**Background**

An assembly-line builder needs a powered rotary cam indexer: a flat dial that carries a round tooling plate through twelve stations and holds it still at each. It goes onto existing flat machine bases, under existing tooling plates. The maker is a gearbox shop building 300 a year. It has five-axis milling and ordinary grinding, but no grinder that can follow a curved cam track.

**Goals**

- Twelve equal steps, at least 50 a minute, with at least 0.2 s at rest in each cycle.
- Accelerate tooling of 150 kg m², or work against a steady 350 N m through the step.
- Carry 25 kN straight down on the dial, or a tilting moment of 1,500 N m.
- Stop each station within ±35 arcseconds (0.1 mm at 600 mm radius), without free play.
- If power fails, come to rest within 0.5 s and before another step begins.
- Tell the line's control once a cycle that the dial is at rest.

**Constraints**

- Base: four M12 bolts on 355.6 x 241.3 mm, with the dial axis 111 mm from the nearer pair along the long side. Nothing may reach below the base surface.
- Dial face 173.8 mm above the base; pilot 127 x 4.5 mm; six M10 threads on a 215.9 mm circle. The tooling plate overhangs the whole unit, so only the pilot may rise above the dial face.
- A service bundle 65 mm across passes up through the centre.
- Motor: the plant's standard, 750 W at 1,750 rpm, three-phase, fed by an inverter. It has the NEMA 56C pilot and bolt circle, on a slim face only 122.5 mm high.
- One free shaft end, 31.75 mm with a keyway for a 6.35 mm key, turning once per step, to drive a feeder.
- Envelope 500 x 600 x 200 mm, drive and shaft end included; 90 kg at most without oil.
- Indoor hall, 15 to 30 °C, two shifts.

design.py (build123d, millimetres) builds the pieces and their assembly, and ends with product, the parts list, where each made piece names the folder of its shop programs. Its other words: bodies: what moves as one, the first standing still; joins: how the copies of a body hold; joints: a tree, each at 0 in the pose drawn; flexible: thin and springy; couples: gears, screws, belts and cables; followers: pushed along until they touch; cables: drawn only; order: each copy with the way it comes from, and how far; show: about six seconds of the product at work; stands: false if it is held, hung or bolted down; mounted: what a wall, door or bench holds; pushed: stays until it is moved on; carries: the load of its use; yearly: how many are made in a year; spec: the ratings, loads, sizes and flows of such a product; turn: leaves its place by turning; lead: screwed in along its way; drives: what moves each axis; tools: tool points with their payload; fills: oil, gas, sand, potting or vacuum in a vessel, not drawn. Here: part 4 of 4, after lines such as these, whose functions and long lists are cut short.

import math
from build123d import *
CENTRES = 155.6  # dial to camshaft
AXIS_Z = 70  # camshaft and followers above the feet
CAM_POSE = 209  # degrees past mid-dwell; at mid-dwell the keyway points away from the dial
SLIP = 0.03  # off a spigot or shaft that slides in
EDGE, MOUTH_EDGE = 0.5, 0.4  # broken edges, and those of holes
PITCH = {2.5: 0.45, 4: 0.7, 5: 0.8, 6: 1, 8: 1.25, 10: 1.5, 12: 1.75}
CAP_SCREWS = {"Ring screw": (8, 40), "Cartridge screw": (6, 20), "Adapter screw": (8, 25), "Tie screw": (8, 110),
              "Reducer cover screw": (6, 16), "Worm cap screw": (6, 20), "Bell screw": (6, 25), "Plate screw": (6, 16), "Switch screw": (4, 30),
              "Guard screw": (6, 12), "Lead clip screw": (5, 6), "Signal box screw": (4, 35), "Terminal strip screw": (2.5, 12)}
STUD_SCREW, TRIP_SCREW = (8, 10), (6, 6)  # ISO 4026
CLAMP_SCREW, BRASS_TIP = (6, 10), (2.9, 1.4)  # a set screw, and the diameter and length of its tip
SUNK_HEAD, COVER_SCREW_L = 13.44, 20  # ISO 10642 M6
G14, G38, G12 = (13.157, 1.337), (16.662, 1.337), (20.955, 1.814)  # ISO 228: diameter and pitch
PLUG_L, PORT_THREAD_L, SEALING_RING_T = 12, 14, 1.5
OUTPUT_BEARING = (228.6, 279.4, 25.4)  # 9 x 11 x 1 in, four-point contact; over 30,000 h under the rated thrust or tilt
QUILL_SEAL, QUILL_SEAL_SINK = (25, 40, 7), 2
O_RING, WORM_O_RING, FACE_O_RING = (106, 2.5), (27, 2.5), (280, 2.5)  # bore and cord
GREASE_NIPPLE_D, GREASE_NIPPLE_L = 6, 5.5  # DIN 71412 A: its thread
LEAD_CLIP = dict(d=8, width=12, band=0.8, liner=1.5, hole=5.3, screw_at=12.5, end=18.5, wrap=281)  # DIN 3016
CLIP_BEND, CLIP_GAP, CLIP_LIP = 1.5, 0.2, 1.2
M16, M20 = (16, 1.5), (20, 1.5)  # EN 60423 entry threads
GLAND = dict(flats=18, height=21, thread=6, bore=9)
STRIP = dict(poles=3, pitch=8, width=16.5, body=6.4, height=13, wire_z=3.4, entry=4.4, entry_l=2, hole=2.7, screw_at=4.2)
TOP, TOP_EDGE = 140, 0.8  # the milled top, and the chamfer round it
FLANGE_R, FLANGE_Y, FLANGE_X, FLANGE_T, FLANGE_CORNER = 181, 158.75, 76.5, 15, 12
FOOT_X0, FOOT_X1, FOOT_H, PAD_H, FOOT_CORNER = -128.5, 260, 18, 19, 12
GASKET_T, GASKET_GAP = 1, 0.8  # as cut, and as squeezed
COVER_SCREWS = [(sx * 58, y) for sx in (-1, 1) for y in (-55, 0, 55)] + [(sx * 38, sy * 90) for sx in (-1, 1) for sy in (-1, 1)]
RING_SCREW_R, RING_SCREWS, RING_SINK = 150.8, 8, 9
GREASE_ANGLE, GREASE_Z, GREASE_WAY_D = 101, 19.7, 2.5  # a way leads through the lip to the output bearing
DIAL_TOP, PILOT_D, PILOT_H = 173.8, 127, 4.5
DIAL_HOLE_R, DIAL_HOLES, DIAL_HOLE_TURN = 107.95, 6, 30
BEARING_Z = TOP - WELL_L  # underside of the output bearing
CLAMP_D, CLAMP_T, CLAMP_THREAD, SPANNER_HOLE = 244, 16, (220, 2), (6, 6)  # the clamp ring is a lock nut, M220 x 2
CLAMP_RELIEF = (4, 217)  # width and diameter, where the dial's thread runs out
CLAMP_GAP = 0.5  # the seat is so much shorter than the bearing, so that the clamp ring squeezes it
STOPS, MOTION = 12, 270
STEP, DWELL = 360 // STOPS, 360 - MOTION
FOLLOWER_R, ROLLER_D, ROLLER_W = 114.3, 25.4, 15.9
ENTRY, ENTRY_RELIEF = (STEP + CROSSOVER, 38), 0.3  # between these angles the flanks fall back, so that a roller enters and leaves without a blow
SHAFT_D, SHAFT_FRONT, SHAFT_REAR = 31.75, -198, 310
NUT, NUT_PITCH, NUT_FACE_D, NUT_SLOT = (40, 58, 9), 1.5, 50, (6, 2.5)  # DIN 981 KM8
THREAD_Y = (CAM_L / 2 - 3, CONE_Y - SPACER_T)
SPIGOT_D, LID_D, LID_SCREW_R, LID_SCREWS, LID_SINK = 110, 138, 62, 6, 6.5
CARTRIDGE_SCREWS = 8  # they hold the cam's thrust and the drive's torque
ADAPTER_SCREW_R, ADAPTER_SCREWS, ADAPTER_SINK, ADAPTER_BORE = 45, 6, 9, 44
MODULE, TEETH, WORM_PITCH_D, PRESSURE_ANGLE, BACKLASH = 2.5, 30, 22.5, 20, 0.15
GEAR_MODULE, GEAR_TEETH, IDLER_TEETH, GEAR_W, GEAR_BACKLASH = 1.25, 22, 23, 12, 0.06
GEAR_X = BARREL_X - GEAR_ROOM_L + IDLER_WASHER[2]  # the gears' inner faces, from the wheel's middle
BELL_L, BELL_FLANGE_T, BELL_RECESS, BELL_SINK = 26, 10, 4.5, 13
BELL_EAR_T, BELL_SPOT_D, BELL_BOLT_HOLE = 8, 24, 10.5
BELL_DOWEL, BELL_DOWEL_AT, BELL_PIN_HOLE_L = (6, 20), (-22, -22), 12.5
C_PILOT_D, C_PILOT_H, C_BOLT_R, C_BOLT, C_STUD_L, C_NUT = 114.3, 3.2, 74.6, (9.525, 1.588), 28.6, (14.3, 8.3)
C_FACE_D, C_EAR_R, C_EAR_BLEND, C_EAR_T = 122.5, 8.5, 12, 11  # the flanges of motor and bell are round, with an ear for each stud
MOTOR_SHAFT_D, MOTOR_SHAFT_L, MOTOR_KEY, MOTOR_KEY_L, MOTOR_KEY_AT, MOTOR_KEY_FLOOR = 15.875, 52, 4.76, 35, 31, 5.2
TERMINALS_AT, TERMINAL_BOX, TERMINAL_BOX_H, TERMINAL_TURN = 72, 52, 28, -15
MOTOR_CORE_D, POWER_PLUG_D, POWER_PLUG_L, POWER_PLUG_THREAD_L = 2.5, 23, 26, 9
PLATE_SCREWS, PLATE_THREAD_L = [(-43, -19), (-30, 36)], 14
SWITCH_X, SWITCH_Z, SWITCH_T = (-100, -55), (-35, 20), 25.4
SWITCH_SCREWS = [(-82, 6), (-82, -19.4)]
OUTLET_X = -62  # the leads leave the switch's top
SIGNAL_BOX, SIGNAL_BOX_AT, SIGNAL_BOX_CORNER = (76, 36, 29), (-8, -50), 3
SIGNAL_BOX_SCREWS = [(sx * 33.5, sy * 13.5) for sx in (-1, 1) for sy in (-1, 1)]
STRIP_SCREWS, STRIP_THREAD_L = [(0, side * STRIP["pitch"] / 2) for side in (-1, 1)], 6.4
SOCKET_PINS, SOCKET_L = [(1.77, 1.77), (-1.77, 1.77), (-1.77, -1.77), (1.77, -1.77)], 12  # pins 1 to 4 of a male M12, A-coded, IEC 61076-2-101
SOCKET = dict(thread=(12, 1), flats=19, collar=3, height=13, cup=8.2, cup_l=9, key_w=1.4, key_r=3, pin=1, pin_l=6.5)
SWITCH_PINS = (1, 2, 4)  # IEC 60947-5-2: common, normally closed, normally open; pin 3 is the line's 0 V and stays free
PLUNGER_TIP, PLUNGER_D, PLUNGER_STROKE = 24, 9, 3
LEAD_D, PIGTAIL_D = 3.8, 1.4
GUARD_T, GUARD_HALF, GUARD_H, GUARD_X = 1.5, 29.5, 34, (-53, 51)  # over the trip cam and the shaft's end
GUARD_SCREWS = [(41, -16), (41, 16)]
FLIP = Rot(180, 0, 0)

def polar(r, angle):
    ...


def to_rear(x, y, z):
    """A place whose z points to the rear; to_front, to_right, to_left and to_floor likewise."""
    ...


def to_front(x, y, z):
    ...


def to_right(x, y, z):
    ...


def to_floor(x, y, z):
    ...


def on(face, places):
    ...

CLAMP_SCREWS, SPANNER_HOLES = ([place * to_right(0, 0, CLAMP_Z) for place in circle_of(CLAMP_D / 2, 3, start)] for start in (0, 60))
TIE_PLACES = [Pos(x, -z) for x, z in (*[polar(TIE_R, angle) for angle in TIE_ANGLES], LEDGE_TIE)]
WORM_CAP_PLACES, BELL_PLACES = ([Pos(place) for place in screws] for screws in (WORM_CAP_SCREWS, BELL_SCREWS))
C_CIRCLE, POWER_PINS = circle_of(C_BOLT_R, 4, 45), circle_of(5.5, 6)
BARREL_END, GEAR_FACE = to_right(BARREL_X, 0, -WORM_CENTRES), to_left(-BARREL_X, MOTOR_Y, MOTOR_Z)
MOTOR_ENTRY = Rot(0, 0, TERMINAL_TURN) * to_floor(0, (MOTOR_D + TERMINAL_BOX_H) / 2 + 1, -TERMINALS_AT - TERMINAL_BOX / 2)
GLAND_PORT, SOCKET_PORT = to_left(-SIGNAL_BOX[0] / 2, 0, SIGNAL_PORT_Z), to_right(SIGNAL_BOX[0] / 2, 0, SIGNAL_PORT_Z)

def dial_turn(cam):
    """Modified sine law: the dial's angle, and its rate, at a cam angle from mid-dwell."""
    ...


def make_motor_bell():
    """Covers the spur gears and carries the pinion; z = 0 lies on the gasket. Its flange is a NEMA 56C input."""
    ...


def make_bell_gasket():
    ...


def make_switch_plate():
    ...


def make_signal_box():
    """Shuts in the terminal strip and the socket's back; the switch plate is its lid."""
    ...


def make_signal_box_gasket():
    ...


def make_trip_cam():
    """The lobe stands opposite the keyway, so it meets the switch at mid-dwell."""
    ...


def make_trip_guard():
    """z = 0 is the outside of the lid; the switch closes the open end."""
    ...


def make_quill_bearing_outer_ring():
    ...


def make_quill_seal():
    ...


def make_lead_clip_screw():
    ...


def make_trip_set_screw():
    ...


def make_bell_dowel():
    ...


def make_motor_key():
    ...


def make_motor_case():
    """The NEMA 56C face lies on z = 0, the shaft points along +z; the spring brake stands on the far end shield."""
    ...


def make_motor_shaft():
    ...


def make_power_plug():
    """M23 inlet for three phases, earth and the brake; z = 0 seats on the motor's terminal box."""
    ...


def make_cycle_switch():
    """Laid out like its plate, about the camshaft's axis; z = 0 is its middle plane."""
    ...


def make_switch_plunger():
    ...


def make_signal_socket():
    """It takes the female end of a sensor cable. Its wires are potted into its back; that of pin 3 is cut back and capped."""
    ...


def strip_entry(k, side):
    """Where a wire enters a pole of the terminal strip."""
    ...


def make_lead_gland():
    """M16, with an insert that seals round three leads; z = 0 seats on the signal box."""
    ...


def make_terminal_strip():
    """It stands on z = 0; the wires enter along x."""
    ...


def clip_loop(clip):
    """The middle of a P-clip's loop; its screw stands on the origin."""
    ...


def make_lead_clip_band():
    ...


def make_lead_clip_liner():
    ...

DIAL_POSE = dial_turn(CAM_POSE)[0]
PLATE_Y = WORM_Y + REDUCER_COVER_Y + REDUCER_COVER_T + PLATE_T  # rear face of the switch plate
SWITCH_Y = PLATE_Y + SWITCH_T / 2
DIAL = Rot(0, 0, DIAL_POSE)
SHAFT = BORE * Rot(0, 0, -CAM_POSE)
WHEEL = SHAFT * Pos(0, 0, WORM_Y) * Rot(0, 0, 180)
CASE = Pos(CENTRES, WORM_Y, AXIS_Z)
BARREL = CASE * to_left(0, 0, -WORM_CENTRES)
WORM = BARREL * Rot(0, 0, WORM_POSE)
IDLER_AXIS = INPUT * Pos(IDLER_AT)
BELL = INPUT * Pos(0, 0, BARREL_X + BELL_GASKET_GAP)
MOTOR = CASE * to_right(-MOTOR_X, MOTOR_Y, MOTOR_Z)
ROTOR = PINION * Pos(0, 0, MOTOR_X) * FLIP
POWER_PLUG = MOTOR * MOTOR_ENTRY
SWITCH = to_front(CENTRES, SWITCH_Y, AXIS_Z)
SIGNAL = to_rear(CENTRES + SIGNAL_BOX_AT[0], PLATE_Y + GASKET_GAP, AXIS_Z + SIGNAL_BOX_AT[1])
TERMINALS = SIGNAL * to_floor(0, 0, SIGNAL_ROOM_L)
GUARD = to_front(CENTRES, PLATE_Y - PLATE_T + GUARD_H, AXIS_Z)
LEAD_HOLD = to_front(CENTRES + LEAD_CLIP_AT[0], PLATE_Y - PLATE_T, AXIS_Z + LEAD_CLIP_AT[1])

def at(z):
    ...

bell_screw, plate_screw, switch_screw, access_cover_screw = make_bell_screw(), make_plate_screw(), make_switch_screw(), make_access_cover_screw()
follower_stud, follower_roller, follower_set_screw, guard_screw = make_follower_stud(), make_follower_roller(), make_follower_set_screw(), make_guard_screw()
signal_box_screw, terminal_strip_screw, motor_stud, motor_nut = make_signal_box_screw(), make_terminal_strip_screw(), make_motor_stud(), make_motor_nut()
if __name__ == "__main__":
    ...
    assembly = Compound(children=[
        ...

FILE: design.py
        BELL * make_quill_bearing_outer_ring(),  # Quill bearing outer ring-1
        CASE * GEAR_FACE * Pos(*BELL_DOWEL_AT, -BELL_DOWEL[1] / 2) * make_bell_dowel(),  # Bell dowel-1
        CASE * GEAR_FACE * make_bell_gasket(),  # Bell gasket-1
        BELL * make_motor_bell(),  # Motor bell-1
        BELL * at(BELL_L - BELL_RECESS - QUILL_SEAL_SINK) * FLIP * make_quill_seal(),  # Quill seal-1
        *[place * bell_screw for place in on(BELL * at(BELL_L - BELL_SINK), BELL_PLACES)],  # Bell screw
        MOTOR * make_motor_case(),  # Motor case-1
        ROTOR * make_motor_shaft(),  # Motor shaft-1
        ROTOR * to_right(MOTOR_KEY_FLOOR, 0, MOTOR_KEY_AT) * make_motor_key(),  # Motor key-1
        *[place * motor_stud for place in on(MOTOR * at(-C_EAR_T), C_CIRCLE)],  # Motor stud
        *[place * motor_nut for place in on(MOTOR * at(BELL_EAR_T), C_CIRCLE)],  # Motor nut
        POWER_PLUG * make_power_plug(),  # Power plug-1
        to_front(CENTRES, PLATE_Y, AXIS_Z) * make_switch_plate(),  # Switch plate-1
        *[to_rear(CENTRES + x, PLATE_Y, AXIS_Z + z) * plate_screw for x, z in PLATE_SCREWS],  # Plate screw
        SWITCH * make_cycle_switch(),  # Cycle switch-1
        SWITCH * make_switch_plunger(),  # Switch plunger-1
        *[to_rear(CENTRES + x, PLATE_Y + SWITCH_T, AXIS_Z + z) * switch_screw for x, z in SWITCH_SCREWS],  # Switch screw
        SIGNAL * at(-GASKET_GAP) * make_signal_box_gasket(),  # Signal box gasket-1
        SIGNAL * make_signal_box(),  # Signal box-1
        *[SIGNAL * Pos(x, y, SIGNAL_BOX[2]) * signal_box_screw for x, y in SIGNAL_BOX_SCREWS],  # Signal box screw
        SIGNAL * SOCKET_PORT * make_signal_socket(),  # Signal socket-1
        SIGNAL * GLAND_PORT * make_lead_gland(),  # Lead gland-1
        TERMINALS * make_terminal_strip(),  # Terminal strip-1
        *[TERMINALS * Pos(x, y, STRIP["body"]) * terminal_strip_screw for x, y in STRIP_SCREWS],  # Terminal strip screw
        LEAD_HOLD * make_lead_clip_band(),  # Lead clip band-1
        LEAD_HOLD * make_lead_clip_liner(),  # Lead clip liner-1
        LEAD_HOLD * at(2 * LEAD_CLIP["band"] + CLIP_GAP) * make_lead_clip_screw(),  # Lead clip screw-1
        SHAFT * at(SWITCH_Y) * make_trip_cam(),  # Trip cam-1
        SHAFT * to_right((SHAFT_D - SLIP) / 2 + TRIP_SCREW[1], 0, SWITCH_Y) * make_trip_set_screw(),  # Trip set screw-1
        GUARD * make_trip_guard(),  # Trip guard-1
        *[GUARD * to_floor(x, y, GUARD_H - GUARD_T) * guard_screw for x, y in GUARD_SCREWS],  # Guard screw
    ])


def copies(name, n):
    return [f"{name}-{k + 1}" for k in range(n)]


def made(name, material, finish, **more):
    return {name: {"folder": name.lower().replace(" ", "_"), "material": material, "finish": finish, **more}}


def bought(what, material, finish, grams, *threads):
    return {"bought": what, "material": material, "finish": finish, "grams": grams, **({"threads": list(threads)} if threads else {})}


def thread(male, size, z0, z1, place=Pos()):
    return {"male": male, "d": size[0], "pitch": size[1], "from": list((place * at(z0)).position), "to": list((place * at(z1)).position)}


def put(names, way=None, travel=60):
    step = {"put": [names] if isinstance(names, str) else names}
    return {**step, "from": list(way), "travel": travel} if way else step


def cable(d, finish, *way):
    return {"d": d, "finish": finish, "through": [["frame", list(point), list(heading)] for point, heading in way]}


def switch_lead(k):
    """From the switch's gland in a loop over the plate, down its front through the clip, and through the signal box's gland to the terminal strip."""
    strand = Vector(polar(2.2, 120 * k + 120))
    through_gland = [(SIGNAL * GLAND_PORT * at(z)).position + (0, -strand.X, strand.Y) for z in (GLAND["height"], -GLAND["thread"])]
    return cable(LEAD_D, "#c8283c plastic", (strand + (CENTRES + OUTLET_X, SWITCH_Y, AXIS_Z + SWITCH_Z[1] + 4), ABOVE), *LEAD_WAYS[k],
                 *[(strand + (LEAD_HOLD * clip_loop(LEAD_CLIP) * Pos(0, end * (LEAD_CLIP["width"] / 2 + CLIP_LIP))).position, BELOW) for end in (1, -1)],
                 (Vector(LEAD_BIGHT) + (strand.X, 0, strand.Y), REAR), *[(point, RIGHT) for point in through_gland],
                 ((TERMINALS * strip_entry((k - 1) % STRIP["poles"], -1) * at(-STRIP["entry_l"])).position, RIGHT))


def pigtail(k):
    """One of the socket's own wires, from the terminal strip."""
    return cable(PIGTAIL_D, "black plastic", ((TERMINALS * strip_entry(k, 1) * at(-STRIP["entry_l"])).position, RIGHT),
                 ((SIGNAL * SOCKET_PORT * Pos(*SOCKET_PINS[SWITCH_PINS[k] - 1], -SOCKET_L)).position, RIGHT))


def indexing(turns, step, seconds):
    """The camshaft runs steadily, the dial follows the cam's law, and the rollers that are in the cam roll on its flanks."""
    moves, rolled = [], {}
    for turn in range(step, 360 * turns + 1, step):
        dial = dial_turn(CAM_POSE + turn)[0]
        move = {"camshaft": turn, "dial": dial - DIAL_POSE}
        for k in range(STOPS):
            roller, angle = f"roller {k + 1}", math.remainder(dial + STEP / 2 + STEP * k, 360)
            if abs(angle) < ENTRY[0]:
                track_d = 2 * (CENTRES - polar(FOLLOWER_R, angle)[0])
                move[roller] = rolled[roller] = rolled.get(roller, 0) + round(math.copysign(step * track_d / ROLLER_D, angle))
        moves.append({"move": move, "seconds": seconds * step / (360 * turns), "steady": True})
    return moves


ABOVE, BELOW, FRONT, REAR, LEFT, RIGHT = (0, 0, 1), (0, 0, -1), (0, -1, 0), (0, 1, 0), (-1, 0, 0), (1, 0, 0)
LEAD_WAYS = [[((90, 288, 119), (-0.5, -2, 1.2)), ((74, 257, 127), (-1.5, -2, -1)), ((67.5, 247, 109), (0, 0.3, -2)), ((68, 262, 88), (0, 1.5, -2))],
             [((94, 287, 119), (-0.5, -2, 1.2)), ((78.5, 256, 126), (-1.5, -2, -1)), ((71.5, 247, 108), (0, 0.3, -2)), ((72, 260, 86), (0, 1.5, -2))],
             [((102, 301, 108), (1.5, -0.3, 1.5)), ((108, 288, 120), (0, -2, 1.2)), ((99, 271, 127), (-2, -2, 0.3)),
              ((83, 255, 125), (-2, -1.5, -1)), ((75.5, 248, 108), (0, 0.3, -2)), ((76, 262, 88), (0, 1.5, -2))]]
LEAD_BIGHT = (71, 288, 20)  # under the switch
DIAL_PIVOT, DIAL_SWING, TRACK_LEAD, TRACK_LIFT = (100, -200, 0), 0.8, 1700, 23
WHEEL_WAY = [[0, 0, 7], [0, 130, 0]]  # without its hub the wheel passes over the worm, and drops into mesh
OUTWARD = [[*polar(1, DIAL_POSE + STEP / 2 + STEP * k), 0] for k in range(STOPS)]  # along each follower
TEAL, DARK, GREY, BLACK = "#27616b paint", "#4d5553 paint", "#8b8b80 paint", "#1d2624 paint"
BROWN = "#6e4636 steel"
MOTOR_NAME = "permanent-magnet brake motor NEMA 56C, 230 V three-phase, 750 W, 1750 rpm; spring brake 2 N m, released by 24 V"
WORM_SET = "of a matched set 30:1, centres 50, module 2.5, 120 N m"
SWITCH_NAME = "enclosed limit switch, roller plunger, changeover, 24 V 3 A"
OUTPUT_BEARING_NAME = "thin section bearing 228.6 x 279.4 x 25.4, four-point, radial 62 kN dynamic, 83 kN static"
CAM_BEARING_NAME = "taper roller bearing 30207, 35 x 72 x 18.25"
WORM_BEARING_NAME = "needle roller and thrust roller bearing NKXR 17, 17 x 26 x 25"
FOLLOWER_NAME = "cam follower needle bearing, roller 25.4 x 15.9, plain stud 15.875, head tapped for a puller"
OUTPUT_SEAL_NAME = "rotary shaft seal 247.65 x 279.4 x 9.5, steel face, rubber-covered outside, nbr"
CAMSHAFT_SEAL_NAME = "rotary shaft seal 31.75 x 54 x 9.5, steel case, nbr"
SIGHT_GLASS_NAME = "oil sight glass plug G1/2"
LEAD_CLIP_NAME = "rubber-lined P-clip DIN 3016, 8 x 12, for M5"
SOCKET_NAME = "circular connector M12 A, male, 4 pins, panel, front mount, with potted wires, 250 V, 4 A"

product = {
    "name": "Powered rotary cam indexer",
    "yearly": 300,
    "pieces": {
        **made("Housing", "aluminium A356", TEAL),  # its top, pads and seats are masked and stay bright
        **made("Access cover", "aluminium 6061-T6", TEAL),
        **made("Cover gasket", "rubber NBR", "black rubber"),
        **made("Retaining ring", "aluminium A356", "aluminium"),
        **made("Dial", "ductile iron GJS-600", BROWN, threads=[thread(True, CLAMP_THREAD, -CLAMP_T, CLAMP_GAP - CLAMP_RELIEF[0])]),
        **made("Centre tube", "steel C45", BROWN, inside="blackened steel"),
        **made("Clamp ring", "steel C45", "bright steel", threads=[thread(False, CLAMP_THREAD, 0, CLAMP_T)]),
        **made("Cam", "nitriding steel 31CrMoV9", "polished steel"),
        **made("Camshaft", "alloy steel 42CrMo4", BROWN, threads=[thread(True, (NUT[0], NUT_PITCH), side * THREAD_Y[0], side * THREAD_Y[1]) for side in (-1, 1)]),
        **made("Bearing spacer", "steel C45", "bright steel"),
        **made("Cartridge", "cast iron", TEAL),
        **made("Cartridge shim", "steel DC01", "bright steel"),
        **made("Reducer adapter", "aluminium 6061-T6", "#4f8890 paint"),
        **made("Reducer case", "aluminium A356", DARK),
        **made("Reducer cover", "aluminium 6061-T6", DARK),
        **made("Reducer shim", "steel DC01", "bright steel"),
        **made("Wheel hub", "steel C45", "bright steel"),
        **made("Motor pinion", "alloy steel 42CrMo4", "ground steel"),
        **made("Idler gear", "alloy steel 42CrMo4", "ground steel"),
        **made("Driven gear", "alloy steel 42CrMo4", "ground steel"),
        **made("Worm cap", "aluminium 6061-T6", DARK),
        **made("Worm shim", "steel DC01", "bright steel"),
        **made("Motor bell", "aluminium 6061-T6", GREY),
        **made("Bell gasket", "rubber NBR", "black rubber"),
        **made("Switch plate", "mild steel S235", BLACK),
        **made("Signal box", "aluminium 6061-T6", BLACK),
        **made("Signal box gasket", "rubber NBR", "black rubber"),
        **made("Trip cam", "steel C45", "blackened steel"),
        **made("Trip guard", "steel DC01", BLACK),
        "Output bearing outer ring": bought(OUTPUT_BEARING_NAME, "bearing steel", "ground steel", 1300),
        "Output bearing inner ring": bought(OUTPUT_BEARING_NAME, "bearing steel", "ground steel", 1150),
        "Output bearing balls": bought(OUTPUT_BEARING_NAME, "steel balls in a brass cage", "brass", 480),
        "Camshaft bearing cup": bought(CAM_BEARING_NAME, "bearing steel 100Cr6", "ground steel", 106),
        "Camshaft bearing cone": bought(CAM_BEARING_NAME, "bearing steel 100Cr6", "ground steel", 214),
        "Worm": bought(f"worm shaft, case-hardened and ground, {WORM_SET}", "steel 16MnCr5", "ground steel", 315),
        "Worm wheel": bought(f"worm wheel, hobbed, {WORM_SET}", "bronze CuSn12", "bronze", 820),
        "Worm bearing": bought(WORM_BEARING_NAME, "bearing steel 100Cr6", "ground steel", 40),
        "Worm bearing washer": bought(WORM_BEARING_NAME, "bearing steel 100Cr6", "ground steel", 10),
        "Idler bearing": bought("drawn cup needle bearing HK1010, 10 x 14 x 10", "bearing steel", "bright steel", 4.1),
        "Idler washer": bought("shim ring 10 x 16 x 1, steel, DIN 988", "steel strip, cold rolled", "bright steel", 1),
        "Quill bearing outer ring": {"bought": "BEARING 6805"},
        "Quill bearing inner ring": {"bought": "BEARING 6805"},
        "Wheel spacer": bought("support ring 45 x 55 x 3, steel, DIN 988 S", "spring steel", "bright steel", 18),
        "Hub shim": bought("shim ring 60 x 75 x 1, steel, DIN 988", "steel strip, cold rolled", "bright steel", 12),
        "Hub bearing outer ring": {"bought": "BEARING 6009"},
        "Hub bearing inner ring": {"bought": "BEARING 6009"},
        "Follower stud": bought(FOLLOWER_NAME, "bearing steel 100Cr6", "blackened steel", 75),
        "Follower roller": bought(FOLLOWER_NAME, "bearing steel 100Cr6", "ground steel", 27),
        "Output seal case": bought(OUTPUT_SEAL_NAME, "steel DC01", "zinc steel", 150),
        "Output seal lip": bought(OUTPUT_SEAL_NAME, "rubber NBR", "black rubber", 80),
        "Camshaft seal case": bought(CAMSHAFT_SEAL_NAME, "steel DC01", "#6a4034 paint", 24),
        "Camshaft seal lip": bought(CAMSHAFT_SEAL_NAME, "rubber NBR", "black rubber", 7),
        "Tube seal": bought("rotary shaft seal 90 x 110 x 12, type A, nbr", "rubber NBR", "black rubber", 80),
        "Hub seal": bought("rotary shaft seal 45 x 62 x 8, type A, nbr", "rubber NBR", "black rubber", 25),
        "Quill seal": bought("rotary shaft seal 25 x 40 x 7, type A, nbr", "rubber NBR", "black rubber", 12),
        **{name: {"bought": f"ORING {bore}x{cord}", "material": "rubber NBR"} for name, (bore, cord) in (("O-ring", O_RING), ("Worm O-ring", WORM_O_RING), ("Face O-ring", FACE_O_RING))},
        "Fill plug": bought("hexagon-head oil fill plug G3/8, with breather", "steel", "blackened steel", 50, thread(True, G38, 0, -PLUG_L)),
        "Drain plug": bought("magnetic screw plug DIN908 G1/4", "steel", "zinc steel", 18, thread(True, G14, 0, -PLUG_L)),
        "Screw plug": bought("screw plug DIN908 G1/4, steel, hexagon socket 6", "steel", "zinc steel", 16, thread(True, G14, 0, -PLUG_L)),
        "Vent plug": bought("gearbox breather plug G1/4", "steel", "#6b6865 paint", 35, thread(True, G14, 0, -PLUG_L)),
        "Sight glass": bought(SIGHT_GLASS_NAME, "brass", "brass", 48, thread(True, G12, 0, -PLUG_L)),
        "Sight glass window": bought(SIGHT_GLASS_NAME, "glass", "clear", 2),
        "Grease nipple": bought("grease nipple M6, DIN 71412 A, straight", "zinc steel", "zinc steel", 3.1, thread(True, (GREASE_NIPPLE_D, PITCH[GREASE_NIPPLE_D]), -GREASE_NIPPLE_L, 0)),
        "Small sealing ring": bought("flat sealing ring DIN 7603 14 x 18 x 1.5, soft iron", "steel", "blackened steel", 1.2),
        "Fill sealing ring": bought("flat sealing ring DIN 7603 17 x 21 x 1.5, soft iron", "steel", "blackened steel", 1.4),
        "Glass sealing ring": bought("flat sealing ring DIN 7603 21 x 26 x 1.5, copper, for G 1/2", "copper", "copper", 2.5),
        **{name: {"bought": f"ISO4762 M{d}x{length}", "finish": "blackened steel"} for name, (d, length) in CAP_SCREWS.items()},
        "Access cover screw": {"bought": f"ISO10642 M6x{COVER_SCREW_L}"},
        "Clamp screw": bought("brass-tipped locking screw M6 x 10", "steel, 45H", "blackened steel", 1.4, thread(True, (6, PITCH[6]), 0, BRASS_TIP[1] - CLAMP_SCREW[1])),

        "Follower set screw": {"bought": f"ISO4026 M{STUD_SCREW[0]}x{STUD_SCREW[1]}"},
        "Trip set screw": {"bought": f"ISO4026 M{TRIP_SCREW[0]}x{TRIP_SCREW[1]}"},
        "Motor stud": bought("threaded stud 3/8-16 x 1 1/8 in, grade 5", "steel", "zinc steel", 13, thread(True, C_BOLT, 0, C_STUD_L)),
        "Motor nut": bought("hexagon nut 3/8-16, grade 5", "steel", "zinc steel", 7, thread(False, C_BOLT, 0, C_NUT[1])),
        "Ring dowel": bought("hardened dowel pin 8 m6 x 50, steel, ISO 8734", "hardened steel, 60 HRC", "blackened steel", 20),
        "Idler pin": bought("hardened dowel pin 10 h6 x 36, steel, ISO 8734", "hardened steel, 60 HRC", "ground steel", 22),
        "Bell dowel": bought("hardened dowel pin 6 m6 x 20, steel, ISO 8734", "hardened steel, 60 HRC", "ground steel", 4.4),
        "Gear circlip": {**bought("circlip DIN 471 12 x 1", "spring steel", "blackened steel", 0.5), "flexible": True},
        "Cam nut": bought("slotted lock nut DIN 981 KM8, M40 x 1.5", "steel C45", "blackened steel", 85, thread(False, (NUT[0], NUT_PITCH), 0, NUT[2])),
        "Tab washer": bought("tab washer DIN 5406 MB8", "steel DC01", "bright steel", 12),
        "Cam key": bought("parallel key DIN6885 A 12 x 8 x 50, steel C45", "steel C45", "bright steel", 36),
        "Wheel key": bought("parallel key DIN6885 A 14 x 9 x 40, steel C45", "steel C45", "bright steel", 36),
        "Gear key": bought("parallel key DIN6885 A 4 x 4 x 16, steel C45", "steel C45", "bright steel", 2),
        "Reducer key": bought("parallel key 1/4 x 1/4 x 3 in, round ends", "steel C45", "bright steel", 24),
        "Motor key": bought("parallel key 3/16 x 3/16 x 1 3/8 in, round ends", "steel C45", "bright steel", 6),
        "Motor case": bought(MOTOR_NAME, "aluminium", DARK, 5900, *[thread(False, C_BOLT, 0, -C_EAR_T, place) for place in C_CIRCLE],
                             thread(False, M20, 0, -POWER_PLUG_THREAD_L, MOTOR_ENTRY)),
        "Motor shaft": bought(MOTOR_NAME, "steel C45", "bright steel", 1780),
        "Power plug": bought("power inlet M23, 6 pins, screw-in M20, 630 V, 20 A", "zinc", "nickel", 70, thread(True, M20, 0, -POWER_PLUG_THREAD_L)),
        "Cycle switch": bought(SWITCH_NAME, "zinc", GREY, 170),
        "Switch plunger": bought(SWITCH_NAME, "stainless steel", "bright steel", 20),
        "Signal socket": bought(SOCKET_NAME, "brass, nickel plated", "nickel", 20, thread(True, M16, 0, -SOCKET_L), thread(True, SOCKET["thread"], SOCKET["collar"], SOCKET["height"])),
        "Lead gland": bought("cable gland M16 x 1.5, IP68, with a sealing insert for 3 x 4", "brass, nickel plated", "nickel", 25, thread(True, M16, 0, -GLAND["thread"])),
        "Terminal strip": bought("screw terminal strip, 3 poles, pitch 8, 2.5 mm2", "nylon PA66", "white plastic", 6),
        "Lead clip band": bought(LEAD_CLIP_NAME, "steel", "zinc steel", 4),
        "Lead clip liner": bought(LEAD_CLIP_NAME, "rubber EPDM", "black rubber", 1),
    },
    "bodies": {
        "frame": ["Housing-1"],
        "dial": ["Dial-1", "Centre tube-1", "Clamp ring-1", "Output bearing inner ring-1", "Output bearing balls-1", *copies("Clamp screw", len(CLAMP_SCREWS)),
                 *copies("Follower stud", STOPS), *copies("Follower set screw", STOPS)],
        "camshaft": ["Camshaft-1", "Cam-1", "Cam key-1", *copies("Tab washer", 2), *copies("Cam nut", 2), *copies("Bearing spacer", 2), *copies("Camshaft bearing cone", 2),
                     "Reducer key-1", "Wheel hub-1", "Worm wheel-1", "Wheel key-1", "Wheel spacer-1",
                     *copies("Hub bearing inner ring", 2), "Trip cam-1", "Trip set screw-1"],
        "worm": ["Worm-1", *copies("Worm bearing washer", 2), "Driven gear-1", "Gear key-1", "Gear circlip-1"],
        "idler": ["Idler gear-1", "Idler bearing-1"],
        "motor": ["Motor shaft-1", "Motor key-1", "Motor pinion-1", "Quill bearing inner ring-1"],
        "plunger": ["Switch plunger-1"],
        **{f"roller {k + 1}": [roller] for k, roller in enumerate(copies("Follower roller", STOPS))},
    },
    # Cap screws are class 12.9: M6 at 9 N m, M8 at 18 N m. Every screw is set in removable thread locker, which also seals the two
    # ring screws whose holes open over the cam, 58 above the oil; locker and sealant are not listed as joins
    "joins": [
        ["Centre tube-1", "Dial-1", "press"],
        *[[stud, "Dial-1", "press"] for stud in copies("Follower stud", STOPS)],
        ["Output bearing inner ring-1", "Dial-1", "press"], ["Output bearing outer ring-1", "Retaining ring-1", "press"],
        *[[pin, piece, "press"] for pin in copies("Ring dowel", 2) for piece in ("Housing-1", "Retaining ring-1")],
        ["Worm wheel-1", "Wheel hub-1", "press"], ["Idler pin-1", "Reducer case-1", "press"], ["Bell dowel-1", "Reducer case-1", "press"],
        *[[cone, "Camshaft-1", "press"] for cone in copies("Camshaft bearing cone", 2)],
        ["Worm bearing-1", "Worm cap-1", "press"], ["Worm bearing-2", "Reducer case-1", "press"],
        ["Idler bearing-1", "Idler gear-1", "press"], ["Quill bearing inner ring-1", "Motor pinion-1", "press"],
        *[[ring, "Wheel hub-1", "press"] for ring in copies("Hub bearing inner ring", 2)],
        ["Hub bearing outer ring-1", "Reducer case-1", "press"], ["Hub bearing outer ring-2", "Reducer cover-1", "press"],
        ["Output seal lip-1", "Retaining ring-1", "press"], ["Tube seal-1", "Housing-1", "press"],
        ["Camshaft seal case-1", "Housing-1", "press"], ["Camshaft seal case-2", "Cartridge-1", "press"],
        ["Hub seal-1", "Reducer case-1", "press"], ["Hub seal-2", "Reducer cover-1", "press"], ["Quill seal-1", "Motor bell-1", "press"],
    ],
    "joints": [
        {"name": "camshaft", "type": "hinge", "on": "frame", "moves": "camshaft", "at": [CENTRES, 0, AXIS_Z], "axis": list(FRONT)},
        {"name": "dial", "type": "hinge", "on": "frame", "moves": "dial", "at": [0, 0, BEARING_Z + OUTPUT_BEARING[2] / 2], "axis": list(ABOVE)},
        *[{"name": name, "type": "hinge", "on": "frame", "moves": name, "at": list(place.position), "axis": list(LEFT)}
          for name, place in (("worm", BARREL), ("idler", IDLER_AXIS * at(GEAR_X + GEAR_W / 2)), ("motor", BELL))],
        {"name": "plunger", "type": "slide", "on": "frame", "moves": "plunger", "at": [CENTRES + SWITCH_X[1], SWITCH_Y, AXIS_Z], "axis": list(LEFT), "range": [0, PLUNGER_STROKE]},
        *[{"name": f"roller {k + 1}", "type": "hinge", "on": "dial", "moves": f"roller {k + 1}", "at": [FOLLOWER_R * way[0], FOLLOWER_R * way[1], AXIS_Z], "axis": way}
          for k, way in enumerate(OUTWARD)],
    ],
    "couples": [
        {"follows": "worm", "drive": "camshaft", "ratio": TEETH, "between": ["Worm-1", "Worm wheel-1"]},
        {"follows": "idler", "drive": "worm", "ratio": -GEAR_TEETH / IDLER_TEETH, "between": ["Idler gear-1", "Driven gear-1"]},
        {"follows": "motor", "drive": "idler", "ratio": -IDLER_TEETH / GEAR_TEETH, "between": ["Motor pinion-1", "Idler gear-1"]},
    ],
    "followers": [
        *[{"joint": "dial", "between": [roller, "Cam-1"], "pushed": True} for roller in copies("Follower roller", STOPS)],
        {"joint": "plunger", "between": ["Switch plunger-1", "Trip cam-1"], "toward": -1},
    ],
    # 4.1 N m at 1750 rpm through the spur gears (98 %) and the ground worm (30:1, 77 %): 58 indexes a minute. The inverter gives half as much again for a moment,
    # and stops the cam in dwell. Without power the brake closes in 30 ms and stops the rated 179 kg m2 within 0.4 s and before the next index, with 1390 N m on the dial
    # at most: 1540 MPa, where the flanks bear 1620 for rare loads. A stronger brake would strike the cam harder.
    "drives": [{"joint": "camshaft", "by": ["Motor case-1", "Motor shaft-1"], "rated": 92, "peak": 138, "speed": 350, "brake": True}],
    "tools": [{"on": "Dial-1", "at": [*polar(DIAL_HOLE_R, DIAL_POSE - DIAL_HOLE_TURN), DIAL_TOP], "payload_kg": 200}],
    # Motor: 230 V three-phase, 3 A, with earth, from the line's inverter to the M23 inlet in the terminal box; two more of its pins bring the brake's 24 V, 0.85 A,
    # which the inverter's brake relay and the emergency stop cut.
    # Cycle switch: 24 V, 0.1 A, from the line's control to the M12 socket; in the signal box its wires (1 common, 2 closed, 4 open) meet the switch's leads.
    # The switch is pressed for 20 degrees each side of mid-dwell.
    # Isolator, fuses, overload trip and emergency stop are in the line's cabinet, which stands apart; the line guards the tooling and the free shaft end.
    "cables": [
        *[wire(k) for wire in (switch_lead, pigtail) for k in range(len(SWITCH_PINS))],
        *[cable(MOTOR_CORE_D, f"{colour} plastic", *[((POWER_PLUG * pin * at(-depth)).position, RIGHT) for depth in (POWER_PLUG_THREAD_L, TERMINAL_BOX / 2)])
          for pin, colour in zip(POWER_PINS, ("brown", "black", "grey", "green and yellow", "red", "white"))],
    ],
    # filled on site: ISO VG 220 extreme-pressure oil to the sight glass, ISO VG 460 to the reducer's level plug
    "fills": [{"in": "Housing-1", "of": "mineral oil", "litres": 2.6}, {"in": "Reducer case-1", "of": "mineral oil", "litres": 0.15}],
    "carries": [{"on": ["Dial-1"], "newtons": 31100}],
    "order": [
        put("Housing-1"),
        put("Camshaft bearing cup-1", REAR, 300),
        {"group": "camshaft", "steps": [
            put("Camshaft-1"),
            put("Cam key-1", tuple(SHAFT.x_axis.direction)),
            put("Cam-1", FRONT, 280),
            # the nuts centre the cam on the dial through the access opening, and only then is a tab bent in; it is drawn bent
            *[put(f"{name}-{k}", way, 300) for k, way in ((1, FRONT), (2, REAR)) for name in ("Tab washer", "Cam nut", "Bearing spacer", "Camshaft bearing cone")]]},
        put("@camshaft", REAR, 360),
        {"group": "cartridge", "steps": [
            put("Cartridge-1"), put("Camshaft bearing cup-2", FRONT), put("Cartridge shim-1", FRONT), put("O-ring-1", FRONT), put(["Camshaft seal case-2", "Camshaft seal lip-2"], REAR)]},
        put("@cartridge", REAR, 220),  # shimmed to 0.08 of preload, of which the housing takes back 0.05 as it warms by 20 K
        put(copies("Cartridge screw", CARTRIDGE_SCREWS), REAR),
        put(["Camshaft seal case-1", "Camshaft seal lip-1"], FRONT, 90),
        {"group": "dial", "steps": [
            put("Dial-1"),
            put("Centre tube-1", ABOVE, 190),
            put(["Output bearing inner ring-1", "Output bearing balls-1", "Output bearing outer ring-1"], BELOW, 160),
            put("Clamp ring-1", BELOW, 150),
            *[put(f"Clamp screw-{k + 1}", tuple(place.z_axis.direction), 30) for k, place in enumerate(on(DIAL * FLIP, CLAMP_SCREWS))],
            *[put([f"Follower stud-{k + 1}", f"Follower roller-{k + 1}"], way) for k, way in enumerate(OUTWARD)],
            put(copies("Follower set screw", STOPS), BELOW)]},
        {"put": ["@dial"], "turn": {"at": DIAL_PIVOT, "axis": ABOVE, "angle": DIAL_SWING}, "lead": TRACK_LEAD,
         "at": list(Vector(DIAL_PIVOT) - Vector(DIAL_PIVOT).rotate(Axis.Z, DIAL_SWING)), "path": [[0, 0, TRACK_LIFT], [0, 0, TOP]]},
        put("Face O-ring-1", ABOVE),
        put("Retaining ring-1", ABOVE),  # warmed, as are the reducer's case and cover for their bearings
        put(copies("Ring screw", RING_SCREWS), ABOVE),
        # the ring is shifted until the camshaft drags evenly through a turn; then the pilot holes are opened and reamed through ring and housing together
        put(copies("Ring dowel", 2), ABOVE),
        put("Grease nipple-1", (*polar(1, GREASE_ANGLE), 0), 30),
        put(["Output seal case-1", "Output seal lip-1"], ABOVE),
        put("Tube seal-1", BELOW),
        put("Cover gasket-1", BELOW), put("Access cover-1", BELOW), put(copies("Access cover screw", len(COVER_SCREWS)), BELOW),
        put(["Fill sealing ring-1", "Small sealing ring-1"], RIGHT), put(["Fill plug-1", "Drain plug-1"], RIGHT),
        put("Glass sealing ring-1", LEFT), put(["Sight glass-1", "Sight glass window-1"], LEFT),
        put("Reducer adapter-1", REAR, 200),
        put(copies("Adapter screw", ADAPTER_SCREWS), REAR),
        put("Reducer key-1", tuple(SHAFT.x_axis.direction)),
        {"group": "hub", "steps": [
            put("Wheel hub-1"), put("Wheel key-1", tuple(WHEEL.x_axis.direction)), put(["Hub bearing inner ring-2", "Hub bearing outer ring-2"], REAR)]},
        {"group": "reducer cover", "steps": [put("Reducer cover-1"), put("Reducer shim-1", FRONT), put("O-ring-2", FRONT)]},
        {"group": "worm", "steps": [put("Worm-1"), put("Gear key-1", tuple(WORM.x_axis.direction), 30)]},
        {"group": "worm cap", "steps": [put("Worm cap-1"), put("Worm shim-1", LEFT), put("Worm O-ring-1", LEFT), put(["Worm bearing-1", "Worm bearing washer-1"], LEFT)]},
        {"group": "idler", "steps": [put("Idler gear-1"), put("Idler bearing-1", LEFT)]},
        {"group": "pinion", "steps": [put("Motor pinion-1"), put(["Quill bearing inner ring-1", "Quill bearing outer ring-1"], LEFT)]},
        {"group": "motor", "steps": [
            put(["Motor case-1", "Motor shaft-1"]), put("Motor key-1", tuple(ROTOR.x_axis.direction), 100), put(copies("Motor stud", 4), RIGHT), put("Power plug-1", LEFT)]},
        {"group": "reducer", "steps": [
            put("Reducer case-1"),
            put("Hub shim-1", REAR, 130), put(["Hub bearing inner ring-1", "Hub bearing outer ring-1"], REAR, 130),
            put(["Worm bearing-2", "Worm bearing washer-2"], RIGHT, 160), put("@worm", RIGHT, 180),
            put("@worm cap", RIGHT), put(copies("Worm cap screw", 4), RIGHT),  # shimmed to 0.02 of end play
            put("Wheel spacer-1", REAR, 130),
            {"put": ["Worm wheel-1"], "path": WHEEL_WAY},  # it goes in warm, and the hub follows at once
            put("@hub", REAR, 130),
            put("@reducer cover", REAR), put(copies("Reducer cover screw", LID_SCREWS), REAR),
            put("Hub seal-1", FRONT), put("Hub seal-2", REAR),
            put("Driven gear-1", LEFT), put("Gear circlip-1", LEFT), put(["Idler pin-1", "Bell dowel-1"], LEFT),
            put("Idler washer-1", LEFT), put("@idler", LEFT), put("Idler washer-2", LEFT), put("Bell gasket-1", LEFT), put("@pinion", LEFT),
            put("Motor bell-1", LEFT), put(copies("Bell screw", 4), LEFT), put("Quill seal-1", LEFT),
            put("Small sealing ring-2", ABOVE), put("Vent plug-1", ABOVE),
            put(copies("Small sealing ring", 5)[2:], RIGHT), put(copies("Screw plug", 3), RIGHT),
            put("@motor", LEFT, 80),
            *[{"put": [f"Motor nut-{k + 1}"], "path": [[C_STUD_L - C_EAR_T - BELL_EAR_T + EDGE, 0, 0], list((place.position - MOTOR.position) / 2)]}
              for k, place in enumerate(on(MOTOR, C_CIRCLE))]]},
        put("@reducer", REAR, 180),  # run in on the bench until the wheel bears across its throat, then flushed
        put(copies("Tie screw", len(TIE_PLACES)), REAR, 140),
        put("Trip cam-1", REAR), put("Trip set screw-1", tuple(SHAFT.x_axis.direction), 30),
        {"group": "signal box", "steps": [
            put("Signal box-1"), put("Signal socket-1", RIGHT), put("Lead gland-1", LEFT), put("Terminal strip-1", FRONT), put(copies("Terminal strip screw", 2), FRONT)]},
        {"group": "switch", "steps": [
            put("Switch plate-1"), put(["Lead clip band-1", "Lead clip liner-1"], FRONT), put("Lead clip screw-1", FRONT),
            put(["Cycle switch-1", "Switch plunger-1"], REAR), put(copies("Switch screw", 2), REAR),
            put("Signal box gasket-1", REAR), put("@signal box", REAR), put(copies("Signal box screw", 4), REAR)]},
        put("@switch", REAR),
        put(copies("Plate screw", 2), REAR),
        put("Trip guard-1", REAR), put(copies("Guard screw", 2), REAR),
    ],
    "show": indexing(turns=4, step=6, seconds=6),
    "stands": False,
    "mounted": ["Housing-1"],  # lifted into place by eye bolts in the pilot's M12 holes
    "spec": {
        "grams": 80000,  # an estimate, without oil
        "size": [FLANGE_R + FOOT_X1, None, DIAL_TOP + PILOT_H],
        "volts": 230, "watts": 750,
        # 873 N m is the inertia rating, the peak that speeds up and brakes the tooling: it asks 108 N m of the camshaft, 58 rms.
        # A torque that stands through the whole index (friction, work) may be 400 N m: it asks 87 at mid-index.
        "work": [{"drive": "camshaft", "by": "motor", "out": "dial", "travel": STEP, "newtons": torque, "rated": 92000, "load": load}
                 for load, torque in (("inertia, at its peak", 873000), ("steady", 400000))],
        "mates": [["Camshaft-1", "keyed shaft 1 1/4 in", [CENTRES, SHAFT_FRONT, AXIS_Z], list(FRONT)], ["Motor bell-1", "NEMA 56C input"], ["Wheel hub-1", "keyed hub 1 1/4 in"],
                  ["Cam-1", "keyed hub 42"], ["Dial-1", f"PCD {2 * DIAL_HOLE_R}"], ["Wheel hub-1", "shaft seat 6009"], ["Reducer case-1", "housing seat 6009"],
                  ["Reducer cover-1", "housing seat 6009"], ["Signal socket-1", "M12 male", list((SIGNAL * SOCKET_PORT * at(SOCKET["height"])).position), list(RIGHT)],
                  ["Camshaft-1", "KM 8 thread"]],
        "loads": [{"on": "Dial-1", "newtons": 15700, "way": list(LEFT), "at": [0, 0, DIAL_TOP]}, {"joint": "dial", "newton_metres": 873},
                  {"on": "Dial-1", "newtons": 18500, "way": list(BELOW), "at": [DIAL_HOLE_R, 0, DIAL_TOP]}],  # 2000 N m of tilt
    },
}
